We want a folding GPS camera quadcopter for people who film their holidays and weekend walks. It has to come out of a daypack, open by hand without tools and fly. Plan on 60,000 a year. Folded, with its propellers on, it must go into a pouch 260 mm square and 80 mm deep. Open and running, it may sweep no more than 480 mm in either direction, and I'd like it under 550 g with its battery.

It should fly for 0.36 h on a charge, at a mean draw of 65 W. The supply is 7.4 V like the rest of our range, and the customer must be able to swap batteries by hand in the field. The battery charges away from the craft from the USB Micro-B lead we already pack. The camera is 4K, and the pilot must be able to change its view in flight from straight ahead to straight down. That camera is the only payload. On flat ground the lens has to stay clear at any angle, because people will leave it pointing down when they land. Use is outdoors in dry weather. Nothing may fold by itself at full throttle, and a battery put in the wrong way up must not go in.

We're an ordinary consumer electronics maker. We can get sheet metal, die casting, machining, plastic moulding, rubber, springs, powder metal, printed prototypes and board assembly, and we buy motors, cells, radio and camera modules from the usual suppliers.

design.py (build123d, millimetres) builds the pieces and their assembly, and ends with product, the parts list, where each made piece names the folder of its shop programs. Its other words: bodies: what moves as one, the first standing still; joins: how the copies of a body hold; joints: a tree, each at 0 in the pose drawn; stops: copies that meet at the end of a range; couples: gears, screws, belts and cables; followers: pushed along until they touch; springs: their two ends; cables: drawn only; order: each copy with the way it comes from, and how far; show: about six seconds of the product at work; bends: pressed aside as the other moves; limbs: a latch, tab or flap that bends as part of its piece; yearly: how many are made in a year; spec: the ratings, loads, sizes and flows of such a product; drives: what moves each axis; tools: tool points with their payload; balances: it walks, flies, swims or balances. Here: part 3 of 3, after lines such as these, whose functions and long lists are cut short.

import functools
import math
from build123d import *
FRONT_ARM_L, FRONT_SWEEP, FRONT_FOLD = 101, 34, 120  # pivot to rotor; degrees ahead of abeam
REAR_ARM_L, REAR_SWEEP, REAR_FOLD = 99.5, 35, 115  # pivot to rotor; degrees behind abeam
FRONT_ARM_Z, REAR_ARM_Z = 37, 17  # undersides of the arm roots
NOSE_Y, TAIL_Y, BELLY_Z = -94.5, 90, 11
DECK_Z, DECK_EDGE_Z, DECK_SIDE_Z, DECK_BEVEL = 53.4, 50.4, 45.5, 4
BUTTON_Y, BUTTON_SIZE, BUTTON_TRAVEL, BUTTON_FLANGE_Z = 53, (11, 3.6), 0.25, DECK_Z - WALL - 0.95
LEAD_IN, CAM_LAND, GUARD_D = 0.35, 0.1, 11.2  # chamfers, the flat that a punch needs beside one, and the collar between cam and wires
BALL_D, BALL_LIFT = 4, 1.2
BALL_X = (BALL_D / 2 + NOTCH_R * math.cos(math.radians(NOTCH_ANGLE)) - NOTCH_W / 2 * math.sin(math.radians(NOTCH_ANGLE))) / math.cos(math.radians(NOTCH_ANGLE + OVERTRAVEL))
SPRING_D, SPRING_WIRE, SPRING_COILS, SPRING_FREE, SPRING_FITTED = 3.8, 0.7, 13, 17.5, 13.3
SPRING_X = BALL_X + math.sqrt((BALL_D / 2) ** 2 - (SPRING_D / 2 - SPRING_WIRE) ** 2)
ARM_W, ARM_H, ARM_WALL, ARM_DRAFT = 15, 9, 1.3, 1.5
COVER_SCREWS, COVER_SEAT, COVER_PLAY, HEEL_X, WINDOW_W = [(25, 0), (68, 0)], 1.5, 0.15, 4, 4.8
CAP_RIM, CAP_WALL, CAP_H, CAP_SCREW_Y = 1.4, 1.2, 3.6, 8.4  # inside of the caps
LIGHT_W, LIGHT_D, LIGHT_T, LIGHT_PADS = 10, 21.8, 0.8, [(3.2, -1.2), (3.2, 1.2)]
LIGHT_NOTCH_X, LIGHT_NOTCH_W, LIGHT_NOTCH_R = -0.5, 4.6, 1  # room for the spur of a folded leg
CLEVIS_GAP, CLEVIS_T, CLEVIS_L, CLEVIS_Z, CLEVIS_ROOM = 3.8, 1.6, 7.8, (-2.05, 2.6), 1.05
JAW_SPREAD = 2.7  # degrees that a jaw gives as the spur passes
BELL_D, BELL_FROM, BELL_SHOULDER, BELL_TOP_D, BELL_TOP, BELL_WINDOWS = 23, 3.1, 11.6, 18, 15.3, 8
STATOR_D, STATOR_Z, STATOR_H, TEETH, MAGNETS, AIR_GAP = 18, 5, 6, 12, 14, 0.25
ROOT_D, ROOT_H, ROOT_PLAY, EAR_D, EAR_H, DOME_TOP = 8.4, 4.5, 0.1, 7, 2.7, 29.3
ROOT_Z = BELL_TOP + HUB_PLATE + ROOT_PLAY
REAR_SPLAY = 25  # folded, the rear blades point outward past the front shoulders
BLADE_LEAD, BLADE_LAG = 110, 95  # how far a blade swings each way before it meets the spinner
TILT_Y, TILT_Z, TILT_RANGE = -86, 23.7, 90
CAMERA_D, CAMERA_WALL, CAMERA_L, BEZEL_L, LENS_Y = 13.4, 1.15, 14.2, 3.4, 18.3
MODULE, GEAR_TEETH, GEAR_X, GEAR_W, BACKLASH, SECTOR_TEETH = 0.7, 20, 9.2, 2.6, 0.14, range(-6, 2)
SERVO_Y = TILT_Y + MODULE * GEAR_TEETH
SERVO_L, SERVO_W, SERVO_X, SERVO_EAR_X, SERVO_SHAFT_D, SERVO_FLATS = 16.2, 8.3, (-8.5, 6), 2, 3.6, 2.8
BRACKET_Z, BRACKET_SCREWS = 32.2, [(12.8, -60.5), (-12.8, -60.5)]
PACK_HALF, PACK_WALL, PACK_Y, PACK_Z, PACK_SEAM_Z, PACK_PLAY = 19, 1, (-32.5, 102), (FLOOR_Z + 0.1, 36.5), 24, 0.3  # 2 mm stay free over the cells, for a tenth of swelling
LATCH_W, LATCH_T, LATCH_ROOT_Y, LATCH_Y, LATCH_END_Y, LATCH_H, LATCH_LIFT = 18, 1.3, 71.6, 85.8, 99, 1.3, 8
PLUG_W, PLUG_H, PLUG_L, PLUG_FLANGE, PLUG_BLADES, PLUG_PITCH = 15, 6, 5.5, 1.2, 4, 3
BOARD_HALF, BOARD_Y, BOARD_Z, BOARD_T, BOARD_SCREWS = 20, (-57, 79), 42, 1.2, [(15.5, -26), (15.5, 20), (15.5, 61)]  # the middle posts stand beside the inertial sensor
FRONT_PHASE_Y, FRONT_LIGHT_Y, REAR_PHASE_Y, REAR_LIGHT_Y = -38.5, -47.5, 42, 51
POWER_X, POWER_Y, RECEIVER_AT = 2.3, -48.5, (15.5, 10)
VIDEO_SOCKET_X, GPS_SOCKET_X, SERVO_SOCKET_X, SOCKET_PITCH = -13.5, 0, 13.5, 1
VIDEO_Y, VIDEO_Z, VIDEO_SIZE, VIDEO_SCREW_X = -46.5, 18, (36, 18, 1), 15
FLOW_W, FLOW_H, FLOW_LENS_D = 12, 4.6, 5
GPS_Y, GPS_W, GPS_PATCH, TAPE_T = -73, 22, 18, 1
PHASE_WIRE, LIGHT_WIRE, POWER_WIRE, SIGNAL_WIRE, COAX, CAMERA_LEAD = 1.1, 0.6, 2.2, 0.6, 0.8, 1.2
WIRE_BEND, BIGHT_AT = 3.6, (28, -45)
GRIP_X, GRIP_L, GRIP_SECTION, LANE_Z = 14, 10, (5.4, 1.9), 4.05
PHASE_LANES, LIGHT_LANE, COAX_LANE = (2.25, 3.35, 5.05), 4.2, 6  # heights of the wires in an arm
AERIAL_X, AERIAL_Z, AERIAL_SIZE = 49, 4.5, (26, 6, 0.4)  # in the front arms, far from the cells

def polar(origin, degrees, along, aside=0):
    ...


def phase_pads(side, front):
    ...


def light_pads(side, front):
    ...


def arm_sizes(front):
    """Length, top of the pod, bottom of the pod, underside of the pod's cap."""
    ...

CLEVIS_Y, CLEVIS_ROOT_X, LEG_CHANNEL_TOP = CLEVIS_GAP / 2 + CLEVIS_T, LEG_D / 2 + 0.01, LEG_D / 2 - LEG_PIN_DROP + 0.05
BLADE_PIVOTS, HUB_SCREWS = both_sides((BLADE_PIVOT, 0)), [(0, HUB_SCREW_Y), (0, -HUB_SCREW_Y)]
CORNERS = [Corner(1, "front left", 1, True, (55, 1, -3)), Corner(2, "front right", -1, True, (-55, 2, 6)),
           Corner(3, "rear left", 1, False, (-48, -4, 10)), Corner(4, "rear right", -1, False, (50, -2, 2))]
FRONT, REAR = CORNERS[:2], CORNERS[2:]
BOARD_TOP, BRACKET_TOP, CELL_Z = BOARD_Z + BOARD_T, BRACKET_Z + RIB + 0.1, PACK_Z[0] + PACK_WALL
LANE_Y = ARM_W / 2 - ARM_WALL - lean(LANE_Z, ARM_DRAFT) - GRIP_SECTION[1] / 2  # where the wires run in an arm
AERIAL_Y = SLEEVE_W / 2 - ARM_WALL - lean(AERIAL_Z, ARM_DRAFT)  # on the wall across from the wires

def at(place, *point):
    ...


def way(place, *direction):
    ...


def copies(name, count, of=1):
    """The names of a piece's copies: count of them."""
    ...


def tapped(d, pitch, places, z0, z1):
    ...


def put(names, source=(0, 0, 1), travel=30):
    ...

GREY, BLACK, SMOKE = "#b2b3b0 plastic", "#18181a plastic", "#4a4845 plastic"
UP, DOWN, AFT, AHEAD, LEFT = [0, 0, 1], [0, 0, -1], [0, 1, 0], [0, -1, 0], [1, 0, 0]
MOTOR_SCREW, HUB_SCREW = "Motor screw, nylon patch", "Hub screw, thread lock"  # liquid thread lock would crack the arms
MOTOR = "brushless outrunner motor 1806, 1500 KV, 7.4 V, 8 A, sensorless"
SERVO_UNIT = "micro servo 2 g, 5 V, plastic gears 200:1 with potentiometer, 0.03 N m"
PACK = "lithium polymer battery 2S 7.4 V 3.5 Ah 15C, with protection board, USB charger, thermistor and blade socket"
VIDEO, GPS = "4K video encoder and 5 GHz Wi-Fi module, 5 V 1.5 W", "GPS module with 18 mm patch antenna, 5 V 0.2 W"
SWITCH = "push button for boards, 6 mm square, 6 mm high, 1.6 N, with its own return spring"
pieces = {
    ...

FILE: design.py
    "Motor bell": {"bought": MOTOR, "material": "aluminium", "finish": "aluminium", "grams": 2.4, "threads": tapped(1.6, 0.35, HUB_SCREWS, BELL_TOP, BELL_TOP - 3.6)},
    "Motor magnet ring": {"bought": MOTOR, "material": "steel and neodymium", "finish": "nickel", "grams": 5},
    "Motor shaft": {"bought": MOTOR, "material": "hardened steel", "finish": "steel", "grams": 0.5},
    "Tilt servo case": {"bought": SERVO_UNIT, "material": "ABS", "finish": BLACK, "grams": 2.1},
    "Tilt servo output": {"bought": SERVO_UNIT, "material": "acetal", "finish": "white plastic", "grams": 0.1},
    "Camera module": {"bought": "4K camera module with M7 lens, 3.3 V 0.3 W", "material": "glass and plastic", "finish": "#08080c plastic", "grams": 1.5},
    "Video module": {"bought": VIDEO, "material": "FR4", "finish": "dark green plastic", "grams": 4},
    "Video heat spreader": {"bought": VIDEO, "material": "aluminium", "finish": "aluminium", "grams": 2},
    "Optical flow sensor": {"bought": "optical flow camera module, 3.3 V 0.1 W", "material": "plastic", "finish": BLACK, "grams": 1.5},
    "GPS module": {"bought": GPS, "material": "FR4", "finish": "dark blue plastic", "grams": 3},
    "GPS patch antenna": {"bought": GPS, "material": "ceramic", "finish": "#d8b79a paint", "grams": 6},
    "GPS tape": {"bought": "double-sided foam tape 18 x 18 x 1", "material": "foam", "finish": "white foam", "grams": 0.1},
    "Sensor pad": {"bought": "self-adhesive foam pad 10 x 10 x 1.5", "material": "foam", "finish": "black foam", "grams": 0.03},
    "Camera pad": {"bought": "self-adhesive foam pad 8 x 5 x 2.5", "material": "foam", "finish": "black foam", "grams": 0.03},
    "Barometer foam": {"bought": "open-cell foam pad 6 x 6 x 3", "material": "foam", "finish": "black foam", "grams": 0.01},
    "Wire sleeve": {"bought": "heat-shrink sleeve 4 x 10, with adhesive", "material": "polyolefin", "finish": BLACK, "grams": 0.04},
    "Aerial": {"bought": "self-adhesive film antenna, 2.4 and 5 GHz, with coaxial lead", "material": "polyimide", "finish": BLACK, "grams": 0.5},
    "Battery cell": {"bought": PACK, "material": "lithium polymer", "finish": "aluminium", "grams": 68},
    "Battery protection board": {"bought": PACK, "material": "FR4", "finish": "green plastic", "grams": 3},
    "Battery socket": {"bought": PACK, "material": "PA6", "finish": BLACK, "grams": 1.2},
    "Battery charging socket": {"bought": PACK, "material": "stainless steel", "finish": "stainless steel", "grams": 0.2},
    "Battery plug": {"bought": "blade battery connector, 4 blades at 3 mm, 30 A", "material": "PA6 and brass", "finish": BLACK, "grams": 1.5},
    "Power switch body": {"bought": SWITCH, "material": "PA6", "finish": BLACK, "grams": 0.25},
    "Power switch stem": {"bought": SWITCH, "material": "acetal", "finish": BLACK, "grams": 0.06},
}

CAMERA_PARTS = [*copies("Camera shell", 2), "Camera module-1", "Camera bezel-1", "Lens ring-1", "Tilt sector-1"]
PACK_PARTS = [*copies("Battery cell", 2), "Battery protection board-1", "Battery socket-1", "Battery charging socket-1"]
bodies = {"fuselage": ["Lower shell-1"], "camera": CAMERA_PARTS, "servo output": ["Tilt servo output-1", "Tilt pinion-1", "Pinion screw-1"],
          "battery": ["Battery tray-1", "Battery lid-1", *copies("Cell pad", 4), *PACK_PARTS], "button": ["Power button-1", "Power switch stem-1"]}
joints = [
    {"name": "camera tilt", "type": "hinge", "on": "fuselage", "moves": "camera", "at": [0, TILT_Y, TILT_Z], "axis": [1, 0, 0], "range": [0, TILT_RANGE]},
    {"name": "tilt servo", "type": "hinge", "on": "fuselage", "moves": "servo output", "at": [0, SERVO_Y, TILT_Z], "axis": [1, 0, 0]},
    {"name": "battery", "type": "slide", "on": "fuselage", "moves": "battery", "at": [0, TAIL_Y, PACK_SEAM_Z], "axis": [0, 1, 0], "range": [0, TAIL_Y - PACK_Y[0] + 2],
     "comes_out": True, "after": {"battery latch": LATCH_LIFT}},
    {"name": "power button", "type": "slide", "on": "fuselage", "moves": "button", "at": [0, BUTTON_Y, DECK_Z], "axis": DOWN, "range": [0, BUTTON_TRAVEL],
     "holds_by": ["Power switch stem-1", "Power switch body-1"]},  # the switch's own spring lifts the button; it keeps no setting
]
# The battery's case is welded ultrasonically; the ridge that melts away is left out
joins = [["Camera shell-1", "Camera shell-2", "glue"], ["Camera bezel-1", "Camera shell-1", "glue"], ["Lens ring-1", "Camera bezel-1", "glue"], ["Camera module-1", "Camera shell-1", "glue"],
         ["Tilt sector-1", "Camera shell-1", "glue"], ["Sensor pad-1", "Optical flow sensor-1", "glue"], ["Battery lid-1", "Battery tray-1", "weld"],
         ["GPS tape-1", "Servo bracket-1", "glue"], ["GPS module-1", "GPS tape-1", "glue"], ["Power switch body-1", "Main board-1", "solder"], ["Camera pad-1", "Servo bracket-1", "glue"],
         ["Battery cell-1", "Battery tray-1", "glue"], ["Battery cell-2", "Battery cell-1", "glue"], *[[part, "Battery protection board-1", "solder"] for part in ("Battery cell-1", *PACK_PARTS[-2:])],
         *[[pad, f"Battery cell-{k}", "glue"] for k in (1, 2) for pad in copies("Cell pad", 2, k)], ["Barometer foam-1", "Main board-1", "glue"],
         *[[pad, "Lower shell-1", "glue"] for pad in copies("Foot pad", 2)]]
limbs = [{"name": "battery latch", "of": "Battery tray-1", "box": [[-LATCH_W / 2 - 0.5, LATCH_ROOT_Y + 0.2, BELLY_Z], [LATCH_W / 2 + 0.5, LATCH_END_Y + 0.5, PACK_Z[0] + LATCH_T + 0.5]],
          "at": [0, LATCH_ROOT_Y, PACK_Z[0] + LATCH_T / 2], "axis": [1, 0, 0], "range": [0, LATCH_LIFT]}]
stops = [{"joint": "power button", "at": BUTTON_TRAVEL, "between": ["Power switch stem-1", "Power switch body-1"]}]
drives = [{"joint": "camera tilt", "by": ["Tilt servo case-1", "Tilt servo output-1"], "rated": 0.01, "peak": 0.03, "speed": 120}]
followers, springs, cables, arm_steps, propeller_steps, parked = [], [], [], [], [], {}

for c in CORNERS:
    n, end = c.number, "Front" if c.front else "Rear"
    arm_copy, cover, cap = f"{c.name.capitalize()} arm-1", f"{end} arm cover-{(n - 1) % 2 + 1}", f"{end} light cap-{(n - 1) % 2 + 1}"
    blades = copies(f"Propeller blade {'CCW' if c.hand > 0 else 'CW'}", 2, 1 if c.front else 2)
    fixed = [f"Motor base-{n}", f"Motor stator-{n}", f"Motor winding-{n}", *copies("Motor bearing", 2, n)]
    turning = [f"Motor bell-{n}", f"Motor magnet ring-{n}", f"Motor shaft-{n}"]
    arm_body, rotor, ball, fold = f"{c.name} arm", f"{c.name} rotor", f"{c.name} detent", f"{c.name} fold"
    bodies[arm_body] = [arm_copy, cover, cap, f"Light board-{n}", f"Detent spring-{n}", *fixed, *copies(MOTOR_SCREW, 4, n), *copies("Cover screw", 2, n), *copies("Light cap screw", 2, n),
                        f"Wire sleeve-{n}"]
    bodies[rotor] = [*turning, f"Propeller hub-{n}", f"Spinner-{n}", *copies(HUB_SCREW, 2, n), *copies("Spinner screw", 2, n)]
    bodies[ball] = [f"Detent ball-{n}"]

    # Before an arm folds, its rotor is turned across it and both blades are laid along it; the front arms fold first, with their legs up.
    turn = (c.heading + 90 - c.rest[0] + 90) % 180 - 90 + (0 if c.front else c.side * REAR_SPLAY)
    inward = 1 if (c.rest[0] + turn - c.heading) % 360 < 180 else -1
    toward = inward if c.front else -inward
    parked[c.name] = {rotor: turn * c.hand, f"{c.name} blade 1": 90 * toward - c.rest[1], f"{c.name} blade 2": -90 * toward - c.rest[2]}
    if c.front:
        parked[c.name][f"{c.name} leg"] = 90
    ahead = {} if c.front else {**parked[CORNERS[n - 3].name], f"{CORNERS[n - 3].name} fold": FRONT_FOLD}
    joints += [
        {"name": fold, "type": "hinge", "on": "fuselage", "moves": arm_body, "at": at(c.arm, 0, 0, ARM_H / 2), "axis": UP if c.swing > 0 else DOWN, "range": [0, abs(c.swing)],
         "after": {**ahead, **parked[c.name]}, "holds_by": [f"Detent ball-{n}", f"Hinge cam-{n}"], "lifted": True},
        {"name": ball, "type": "slide", "on": arm_body, "moves": ball, "at": at(c.arm, BALL_X, 0, ARM_H / 2), "axis": way(c.arm, 1, 0, 0), "range": [0, BALL_LIFT]},
        {"name": rotor, "type": "hinge", "on": arm_body, "moves": rotor, "at": at(c.motor, 0, 0, STATOR_Z), "axis": UP if c.hand > 0 else DOWN},
    ]
    stops += [{"joint": fold, "at": angle, "between": [arm_copy, "Upper shell-1"]} for angle in (0, abs(c.swing))]
    followers.append({"joint": ball, "between": [f"Detent ball-{n}", f"Hinge cam-{n}"], "toward": -1})
    springs.append({"copy": f"Detent spring-{n}", "from": [ball, at(c.arm, SPRING_X, 0, ARM_H / 2)], "to": [arm_body, at(c.arm, SPRING_X + SPRING_FITTED, 0, ARM_H / 2)]})
    # The speed is the motor's at its rated torque, without the propeller's drag.
    drives.append({"joint": rotor, "by": [f"Motor stator-{n}", f"Motor bell-{n}"], "rated": 0.025, "peak": 0.045, "speed": 55000})
    for k, blade in enumerate(blades):
        body = f"{c.name} blade {k + 1}"
        bodies[body] = [blade]
        ends = (-BLADE_LAG, BLADE_LEAD) if c.hand > 0 else (-BLADE_LEAD, BLADE_LAG)
        joints.append({"name": body, "type": "hinge", "on": rotor, "moves": body, "at": at(c.blades[k], 0, 0, ROOT_Z + ROOT_H / 2), "axis": UP,
                       "range": [angle - c.rest[1 + k] for angle in ends], "holds_by": "load"})  # flung straight as the rotor turns

    joins.append([f"Wire sleeve-{n}", arm_copy, "glue"])
    cap_step, aerial_step = [put(cap, DOWN, 12)], []
    if c.front:
        leg = f"{c.name} leg"
        bodies[leg] = [f"Leg-{n}", f"Leg tip-{n}", f"Leg pin-{n}"]
        bodies[arm_body].append(f"Aerial-{n}")
        joints.append({"name": leg, "type": "hinge", "on": arm_body, "moves": leg, "at": at(c.leg, 0, 0, 0), "axis": way(c.leg, 0, 1, 0), "range": [0, 90],
                       "holds_by": [f"{leg} jaw 1", f"Leg-{n}"], "lifted": True})
        stops += [{"joint": leg, "at": angle, "between": [f"Leg-{n}", cap]} for angle in (0, 90)]
        for k, side in enumerate((1, -1)):
            jaw, (near, far) = f"{leg} jaw {k + 1}", sorted((side * 0.5, side * (CLEVIS_Y + 0.3)))
            limbs.append({"name": jaw, "of": cap, "box": [[-CLEVIS_L - 0.3, near, CLEVIS_Z[0] - 0.3], [CLEVIS_ROOT_X - 0.1, far, CLEVIS_Z[1] + 0.3]],
                          "at": at(c.cap, CLEVIS_ROOT_X, side * (CLEVIS_Y - CLEVIS_T / 2), 0), "axis": [0, 0, -side], "range": [0, JAW_SPREAD]})
            followers.append({"joint": jaw, "between": [jaw, f"Leg-{n}"], "toward": -1})
        joins += [[f"Leg tip-{n}", f"Leg-{n}", "press"], [f"Leg pin-{n}", f"Leg-{n}", "press"], [f"Aerial-{n}", arm_copy, "glue"]]
        cap_step = [{"group": leg, "steps": [{"put": [cap]}, put(f"Leg-{n}", DOWN, 8), put(f"Leg pin-{n}", way(c.leg, 0, 1, 0), 18), put(f"Leg tip-{n}", DOWN, 8)]}, put(f"@{leg}", DOWN, 12)]
        aerial_step = [{"put": [f"Aerial-{n}"], "path": [[3 * v for v in way(c.arm, 0, c.side, 0)], [0, 0, -12]]}]
    arm_steps += [{"group": arm_body, "steps": [
        {"put": [arm_copy]}, put(fixed + turning, UP, 12), put(copies(MOTOR_SCREW, 4, n), DOWN, 25), put(f"Light board-{n}", DOWN, 12), *cap_step,
        put(copies("Light cap screw", 2, n), DOWN, 12), put(f"Hinge cam-{n}", UP, 15), put(f"Detent ball-{n}", DOWN, 12), put(f"Detent spring-{n}", DOWN, 12),
        *aerial_step, put(f"Wire sleeve-{n}", DOWN, 10), put(cover, DOWN, 10), put(copies("Cover screw", 2, n), DOWN, 12)]}, put(f"@{arm_body}")]
    propeller_steps += [put(f"Propeller hub-{n}", UP, 10), put(copies(HUB_SCREW, 2, n), UP, 12), put(blades, UP, 12), put(f"Spinner-{n}", UP, 12), put(copies("Spinner screw", 2, n), UP, 12)]

# Supply. Battery, 7.4 V, 7 A hovering, 9 A on a mean flight and 30 A for seconds: through its protection board, the blade plug and two 16 AWG wires to the main board.
#   It is charged out of the craft, through its own USB socket.
#   It feeds four sensorless speed controllers, each a small processor and six MOSFETs of 30 A or more; each reaches its motor by three 24 AWG wires down the arm.
#   A rotor hovers the craft at 4,600 rpm (1.2 N, 0.018 N m, 3 A in the winding); at full throttle the propeller holds it to 7,400 rpm (3.1 N, 0.045 N m, 7.5 A).
#   Each controller limits the duty to what the rotor's speed allows, and stops on a stall or on its own temperature sensor.
# 5 V, 2 A, from the board's step-down converter: video module (four wires, with its serial link), GPS (four wires), tilt servo (three wires, behind a polyfuse),
#   and the four light boards (two wires each, switched by a transistor; a resistor in each feed holds a short to 0.1 A).
# 3.3 V, 0.6 A, from a regulator behind it: the five processors, inertial sensor, barometer, receiver and compass. The video module feeds the camera and the flow sensor.
#   The compass is on the board's tail, 120 mm from the battery's leads. The control aerial is in the left front arm, the video aerial in the right one.
# The power button is on the main board and wakes the converter. There is no stop button: the processor switches the drivers off, and the battery pulls out.
def lead(d, finish, *points):
    cables.append({"d": d, "finish": f"{finish} plastic", "through": list(points)})


def inside(point, heading):
    return ["fuselage", [round(v, 3) for v in point], [round(v, 3) for v in heading]]


def harness(colours, *points):
    """Cores side by side at the plugs' pitch; each point is a place, a heading and the way along which the cores are spread."""
    for k, colour in enumerate(colours):
        shift = (k - (len(colours) - 1) / 2) * SOCKET_PITCH
        lead(SIGNAL_WIRE, colour, *[inside([v + shift * a for v, a in zip(place, aside)], heading) for place, heading, aside in points])


def in_arm(c, point, heading=(-1, 0, 0)):
    return [f"{c.name} arm", at(c.arm, point[0], c.side * point[1], point[2]), way(c.arm, heading[0], c.side * heading[1], heading[2])]


def down_the_arm(c, z, start, aside=0):
    """Along one wall of the channel, and out of the heel's window onto the collar round the cam. Folding unwinds the wires from it, so that they slacken."""
    points = [in_arm(c, (along, c.lane * LANE_Y + aside, z)) for along in (start, GRIP_X + GRIP_L / 2, GRIP_X - GRIP_L / 2)]
    return [*points, in_arm(c, (*polar((0, 0), c.lane * 70, (GUARD_D + PHASE_WIRE) / 2 + 0.1 + c.lane * aside), z), (*polar((0, 0), c.lane * 158, 1), 0))]

def onto_the_board(c, z, pad, d):
    """Through the shoulder, and from the side onto a pad on top of the main board."""
    side, y, top = c.side, pad[1], BOARD_TOP + d / 2
    inward, edge = Vector(-side, 0, 0), Vector(side * (BOARD_HALF - 0.5), y, top)
    if c.front:  # an S in the shoulder leaves 5 mm of slack with the arm folded
        start = Vector(side * BIGHT_AT[0], BIGHT_AT[1], FRONT_ARM_Z + z)
        chord = (edge - start).normalized()
        points = [inside(start, inward), inside((start + edge) / 2, chord * 2 * chord.dot(inward) - inward)]
    else:  # it rises between the battery tunnel and the shell
        riser, lead_in, low = abs(edge.X) + WIRE_BEND, (y + REAR_PHASE_Y) / 2 - 1.5, REAR_ARM_Z + z
        points = [inside((side * (riser + WIRE_BEND), lead_in, low), inward), inside((side * riser, lead_in, low + WIRE_BEND), UP), inside((side * riser, y, top - WIRE_BEND), UP)]
    return [*points, inside(edge, inward), inside((*pad, top), inward)]


for c in CORNERS:  # the wires lie one above the other in the lane, the light's pair side by side
    light_top = arm_sizes(c.front)[3] + CAP_H + LIGHT_T
    for k, (colour, pad, z) in enumerate(zip(("red", "yellow", "black"), phase_pads(c.side, c.front), PHASE_LANES)):
        y = (k - 1) * 1.3
        start = [in_arm(c, (c.length - 6, y, c.seat + 0.7))] if c.front else [in_arm(c, (c.length - 8.5, y, c.seat + STATOR_Z - 1.3), DOWN), in_arm(c, (c.length - 8.8, y, 9.5), DOWN)]
        lead(PHASE_WIRE, colour, *start, in_arm(c, (c.length - 15, y, 4.4 if c.front else 5)), *down_the_arm(c, z, c.length - 28), *onto_the_board(c, z, pad, PHASE_WIRE))
    # White feeds the light board's plus hole. The board lies face down, and is not mirrored with its arm.
    for colour, pad, (x, y) in zip(("white", "blue"), light_pads(c.side, c.front), LIGHT_PADS[::-c.side]):
        past_the_spur = in_arm(c, (c.length - 4.5, math.copysign(LIGHT_NOTCH_W / 2 + 0.4, y), light_top + 0.9))
        lead(LIGHT_WIRE, colour, in_arm(c, (c.length + x, y, light_top), UP), in_arm(c, (c.length + x - 2, 1.3 * y, light_top + 2), (-1, 0.25 * y, 0)), past_the_spur,
             in_arm(c, (c.length - 14, y, 2.8)), *down_the_arm(c, LIGHT_LANE, c.length - 28, math.copysign(LIGHT_WIRE / 2, y)), *onto_the_board(c, LIGHT_LANE, pad, LIGHT_WIRE))
for side, colour in ((1, "red"), (-1, "black")):
    lead(POWER_WIRE, colour, inside((side * POWER_X, PACK_Y[0] - PLUG_L, PACK_SEAM_Z), AHEAD), inside((side * POWER_X, POWER_Y, BOARD_Z - 6), UP), inside((side * POWER_X, POWER_Y, BOARD_Z), UP))
SOCKET_Z, VIDEO_TOP = BOARD_TOP + 1.5, VIDEO_Z + VIDEO_SIZE[2]
harness(("red", "black", "yellow", "white"), ((VIDEO_SOCKET_X + 1.5, VIDEO_Y - 7.5, VIDEO_TOP), UP, LEFT), ((VIDEO_SOCKET_X - 3.5, VIDEO_Y - 7.5, BRACKET_Z), UP, LEFT),
        ((VIDEO_SOCKET_X - 3.5, BOARD_Y[0] - 3.5, SOCKET_Z - 3.5), UP, LEFT), ((VIDEO_SOCKET_X, BOARD_Y[0], SOCKET_Z), AFT, LEFT))
harness(("orange", "red", "brown"), ((-2, SERVO_Y + SERVO_L - SERVO_W / 2, TILT_Z + 2), AFT, UP), ((4, VIDEO_Y - 8, TILT_Z + 2.5), LEFT, UP), ((17.5, VIDEO_Y - 8, BRACKET_Z), UP, (-1, 0, 0)),
        ((SERVO_SOCKET_X + 3.5, BOARD_Y[0] - 3.5, SOCKET_Z - 3.5), UP, (-1, 0, 0)), ((SERVO_SOCKET_X, BOARD_Y[0], SOCKET_Z), AFT, (-1, 0, 0)))
harness(("red", "black", "yellow", "white"), ((GPS_SOCKET_X, GPS_Y + GPS_W / 2 - 1, BRACKET_TOP + TAPE_T + 2.6), UP, LEFT), ((GPS_SOCKET_X, BOARD_Y[0], SOCKET_Z), AFT, LEFT))
VIDEO_EDGE, FLOW_Z = VIDEO_Y - VIDEO_SIZE[1] / 2, VIDEO_TOP + SIGNAL_WIRE / 2 - 4  # the flow sensor's wires loop round this edge to pads on top
harness(("red", "black", "yellow", "white"), ((0, VIDEO_Y - FLOW_W / 2, FLOW_Z), AHEAD, LEFT), ((0, VIDEO_EDGE, FLOW_Z), AHEAD, LEFT), ((0, VIDEO_EDGE - 2, FLOW_Z + 2), UP, LEFT),
        ((0, VIDEO_EDGE, FLOW_Z + 4), AFT, LEFT), ((0, VIDEO_EDGE + 1.5, FLOW_Z + 4), AFT, LEFT))
lead(CAMERA_LEAD, "black", ["camera", [0, TILT_Y - 5.5, TILT_Z], AFT], ["camera", [-5, TILT_Y, TILT_Z], [-1, 0, 0]], ["camera", [-GEAR_X - GEAR_W, TILT_Y, TILT_Z], [-1, 0, 0]],
     inside((-16.2, TILT_Y + 5, TILT_Z), AFT), inside((-16.2, VIDEO_Y - 13, TILT_Z + 1.5), AFT), inside((-12, VIDEO_Y - 5, VIDEO_TOP), DOWN))
to_receiver = [inside((*BIGHT_AT, BOARD_TOP + 0.6), (-1, 0, 0.3)), inside((21.5, -33, BOARD_TOP + 2.1), (-0.4, 1, 0)), inside((18.3, -15, BOARD_TOP + 1.4), (-0.1, 1, 0)),
               inside((*RECEIVER_AT, BOARD_TOP + 1), AFT)]
to_video = [inside((-BIGHT_AT[0], BIGHT_AT[1] + 1, FRONT_ARM_Z + COAX_LANE - 1), (1, 0, -0.25)), inside((-18, -44, BRACKET_Z), (0.6, 0.1, -1)), inside((-13, VIDEO_Y + 6, VIDEO_TOP), DOWN)]
for c, tail in zip(FRONT, (to_receiver, to_video)):
    lead(COAX, "grey", in_arm(c, (AERIAL_X - AERIAL_SIZE[0] / 2 + 3, AERIAL_SIZE[2] + COAX / 2 - AERIAL_Y, COAX_LANE)), *down_the_arm(c, COAX_LANE, COVER_SCREWS[0][0] - 0.5), *tail)

folded_front = {f"{c.name} fold": FRONT_FOLD for c in FRONT}
folded_rear = {f"{c.name} fold": REAR_FOLD for c in REAR}
stowed = {joint: value for pose in parked.values() for joint, value in pose.items()}
opened = lambda pose: dict.fromkeys(pose, 0)

product = {
    "name": "Folding GPS camera quadcopter drone",
    "yearly": 60000,
    "pieces": pieces,
    "bodies": bodies,
    "joins": joins,
    "joints": joints,
    "stops": stops,
    "couples": [{"follows": "tilt servo", "drive": "camera tilt", "ratio": -1, "between": ["Tilt pinion-1", "Tilt sector-1"]}],
    "followers": followers,
    "springs": springs,
    "limbs": limbs,
    "bends": [["Camera pad-1", shell] for shell in copies("Camera shell", 2)],
    "drives": drives,
    # The craft carries nothing but its camera.
    "tools": [{"on": "Camera module-1", "at": [0, TILT_Y - LENS_Y + 1, TILT_Z], "payload_kg": 0}],
    "balances": True,
    "cables": cables,
    # The battery plug comes with its leads. The video module is wired once the arms are in, before the main board covers it. Then, all from above, the battery's leads
    # and the arms' wires are soldered to the board, the wires are fixed beside their pads with silicone, and the plugs are pushed in. These are no steps of their own
    "order": [
        {"put": ["Lower shell-1"]}, put(copies("Foot pad", 2), DOWN, 5), put("Optical flow sensor-1"), put("Sensor pad-1"), put(["Video module-1", "Video heat spreader-1"]), put(copies("Video screw", 2)),
        {"group": "camera", "steps": [{"put": ["Camera shell-1"]}, put("Camera module-1", (-1, 0, 0), 12), put("Camera shell-2", (-1, 0, 0), 12),
                                      put("Camera bezel-1", (0, -1, 0), 8), put("Lens ring-1", (0, -1, 0), 5)]},
        {"group": "servo", "steps": [{"put": ["Tilt servo case-1", "Tilt servo output-1"]}, put("Tilt pinion-1", (1, 0, 0), 5), put("Pinion screw-1", (1, 0, 0), 10)]},
        put("@servo"), put("@camera"), {"put": ["Tilt sector-1"], "path": [[GEAR_W + 0.3, 0, 0], [0, 0, 30]]},
        {"group": "bracket", "steps": [{"put": ["Servo bracket-1"]}, put("Camera pad-1", DOWN, 10)]},
        put("Nose plate-1", UP, 35), put("@bracket"), put(copies("Bracket screw", 2)), put("GPS tape-1"), put(["GPS module-1", "GPS patch antenna-1"]),
        {"group": "tunnel", "steps": [{"put": ["Battery tunnel-1"]}, put("Battery plug-1", DOWN, 12)]},
        put("@tunnel"), put(copies("Tunnel screw", 4)), *arm_steps,
        {"group": "main board", "steps": [{"put": ["Main board-1"]}, put(["Power switch body-1", "Power switch stem-1"], UP, 10), put("Barometer foam-1", UP, 10)]},
        put("@main board"), put(copies("Board screw", 6)), put("Power button-1", UP, 10), put("Upper shell-1", UP, 50), put(copies("Shell screw", 12), DOWN, 15), *propeller_steps,
        {"group": "cells", "steps": [{"put": ["Battery cell-1"]}, put("Battery cell-2"), put(copies("Cell pad", 4)[::2], AHEAD, 5), put(copies("Cell pad", 4)[1::2], AFT, 5),
                                     put("Battery protection board-1", AHEAD, 5), put(PACK_PARTS[-2:], AHEAD, 5)]},
        {"group": "battery", "steps": [{"put": ["Battery tray-1"]}, put("@cells"), put("Battery lid-1", UP, 20)]},
        put("@battery", AFT, 128),
    ],
    "show": [
        {"move": {**{f"{c.name} rotor": 2160 for c in CORNERS}, "camera tilt": TILT_RANGE}, "seconds": 2, "steady": True},
        {"move": {**{f"{c.name} rotor": 3600 for c in CORNERS}, "camera tilt": 0}, "seconds": 1.4, "steady": True},
        {"move": {joint: value + 3600 * joint.endswith("rotor") for joint, value in stowed.items()}, "seconds": 0.8},
        {"move": folded_front, "seconds": 0.7}, {"move": folded_rear, "seconds": 0.7},
        {"move": opened(folded_rear), "seconds": 0.5}, {"move": opened(folded_front), "seconds": 0.5},
        {"move": {joint: 3600 * joint.endswith("rotor") for joint in stowed}, "seconds": 0.6},
    ],
    "spec": {"grams": 493, "volts": 7.4, "watts": 65, "run_hours": 0.36, "use": "outdoor"},
}
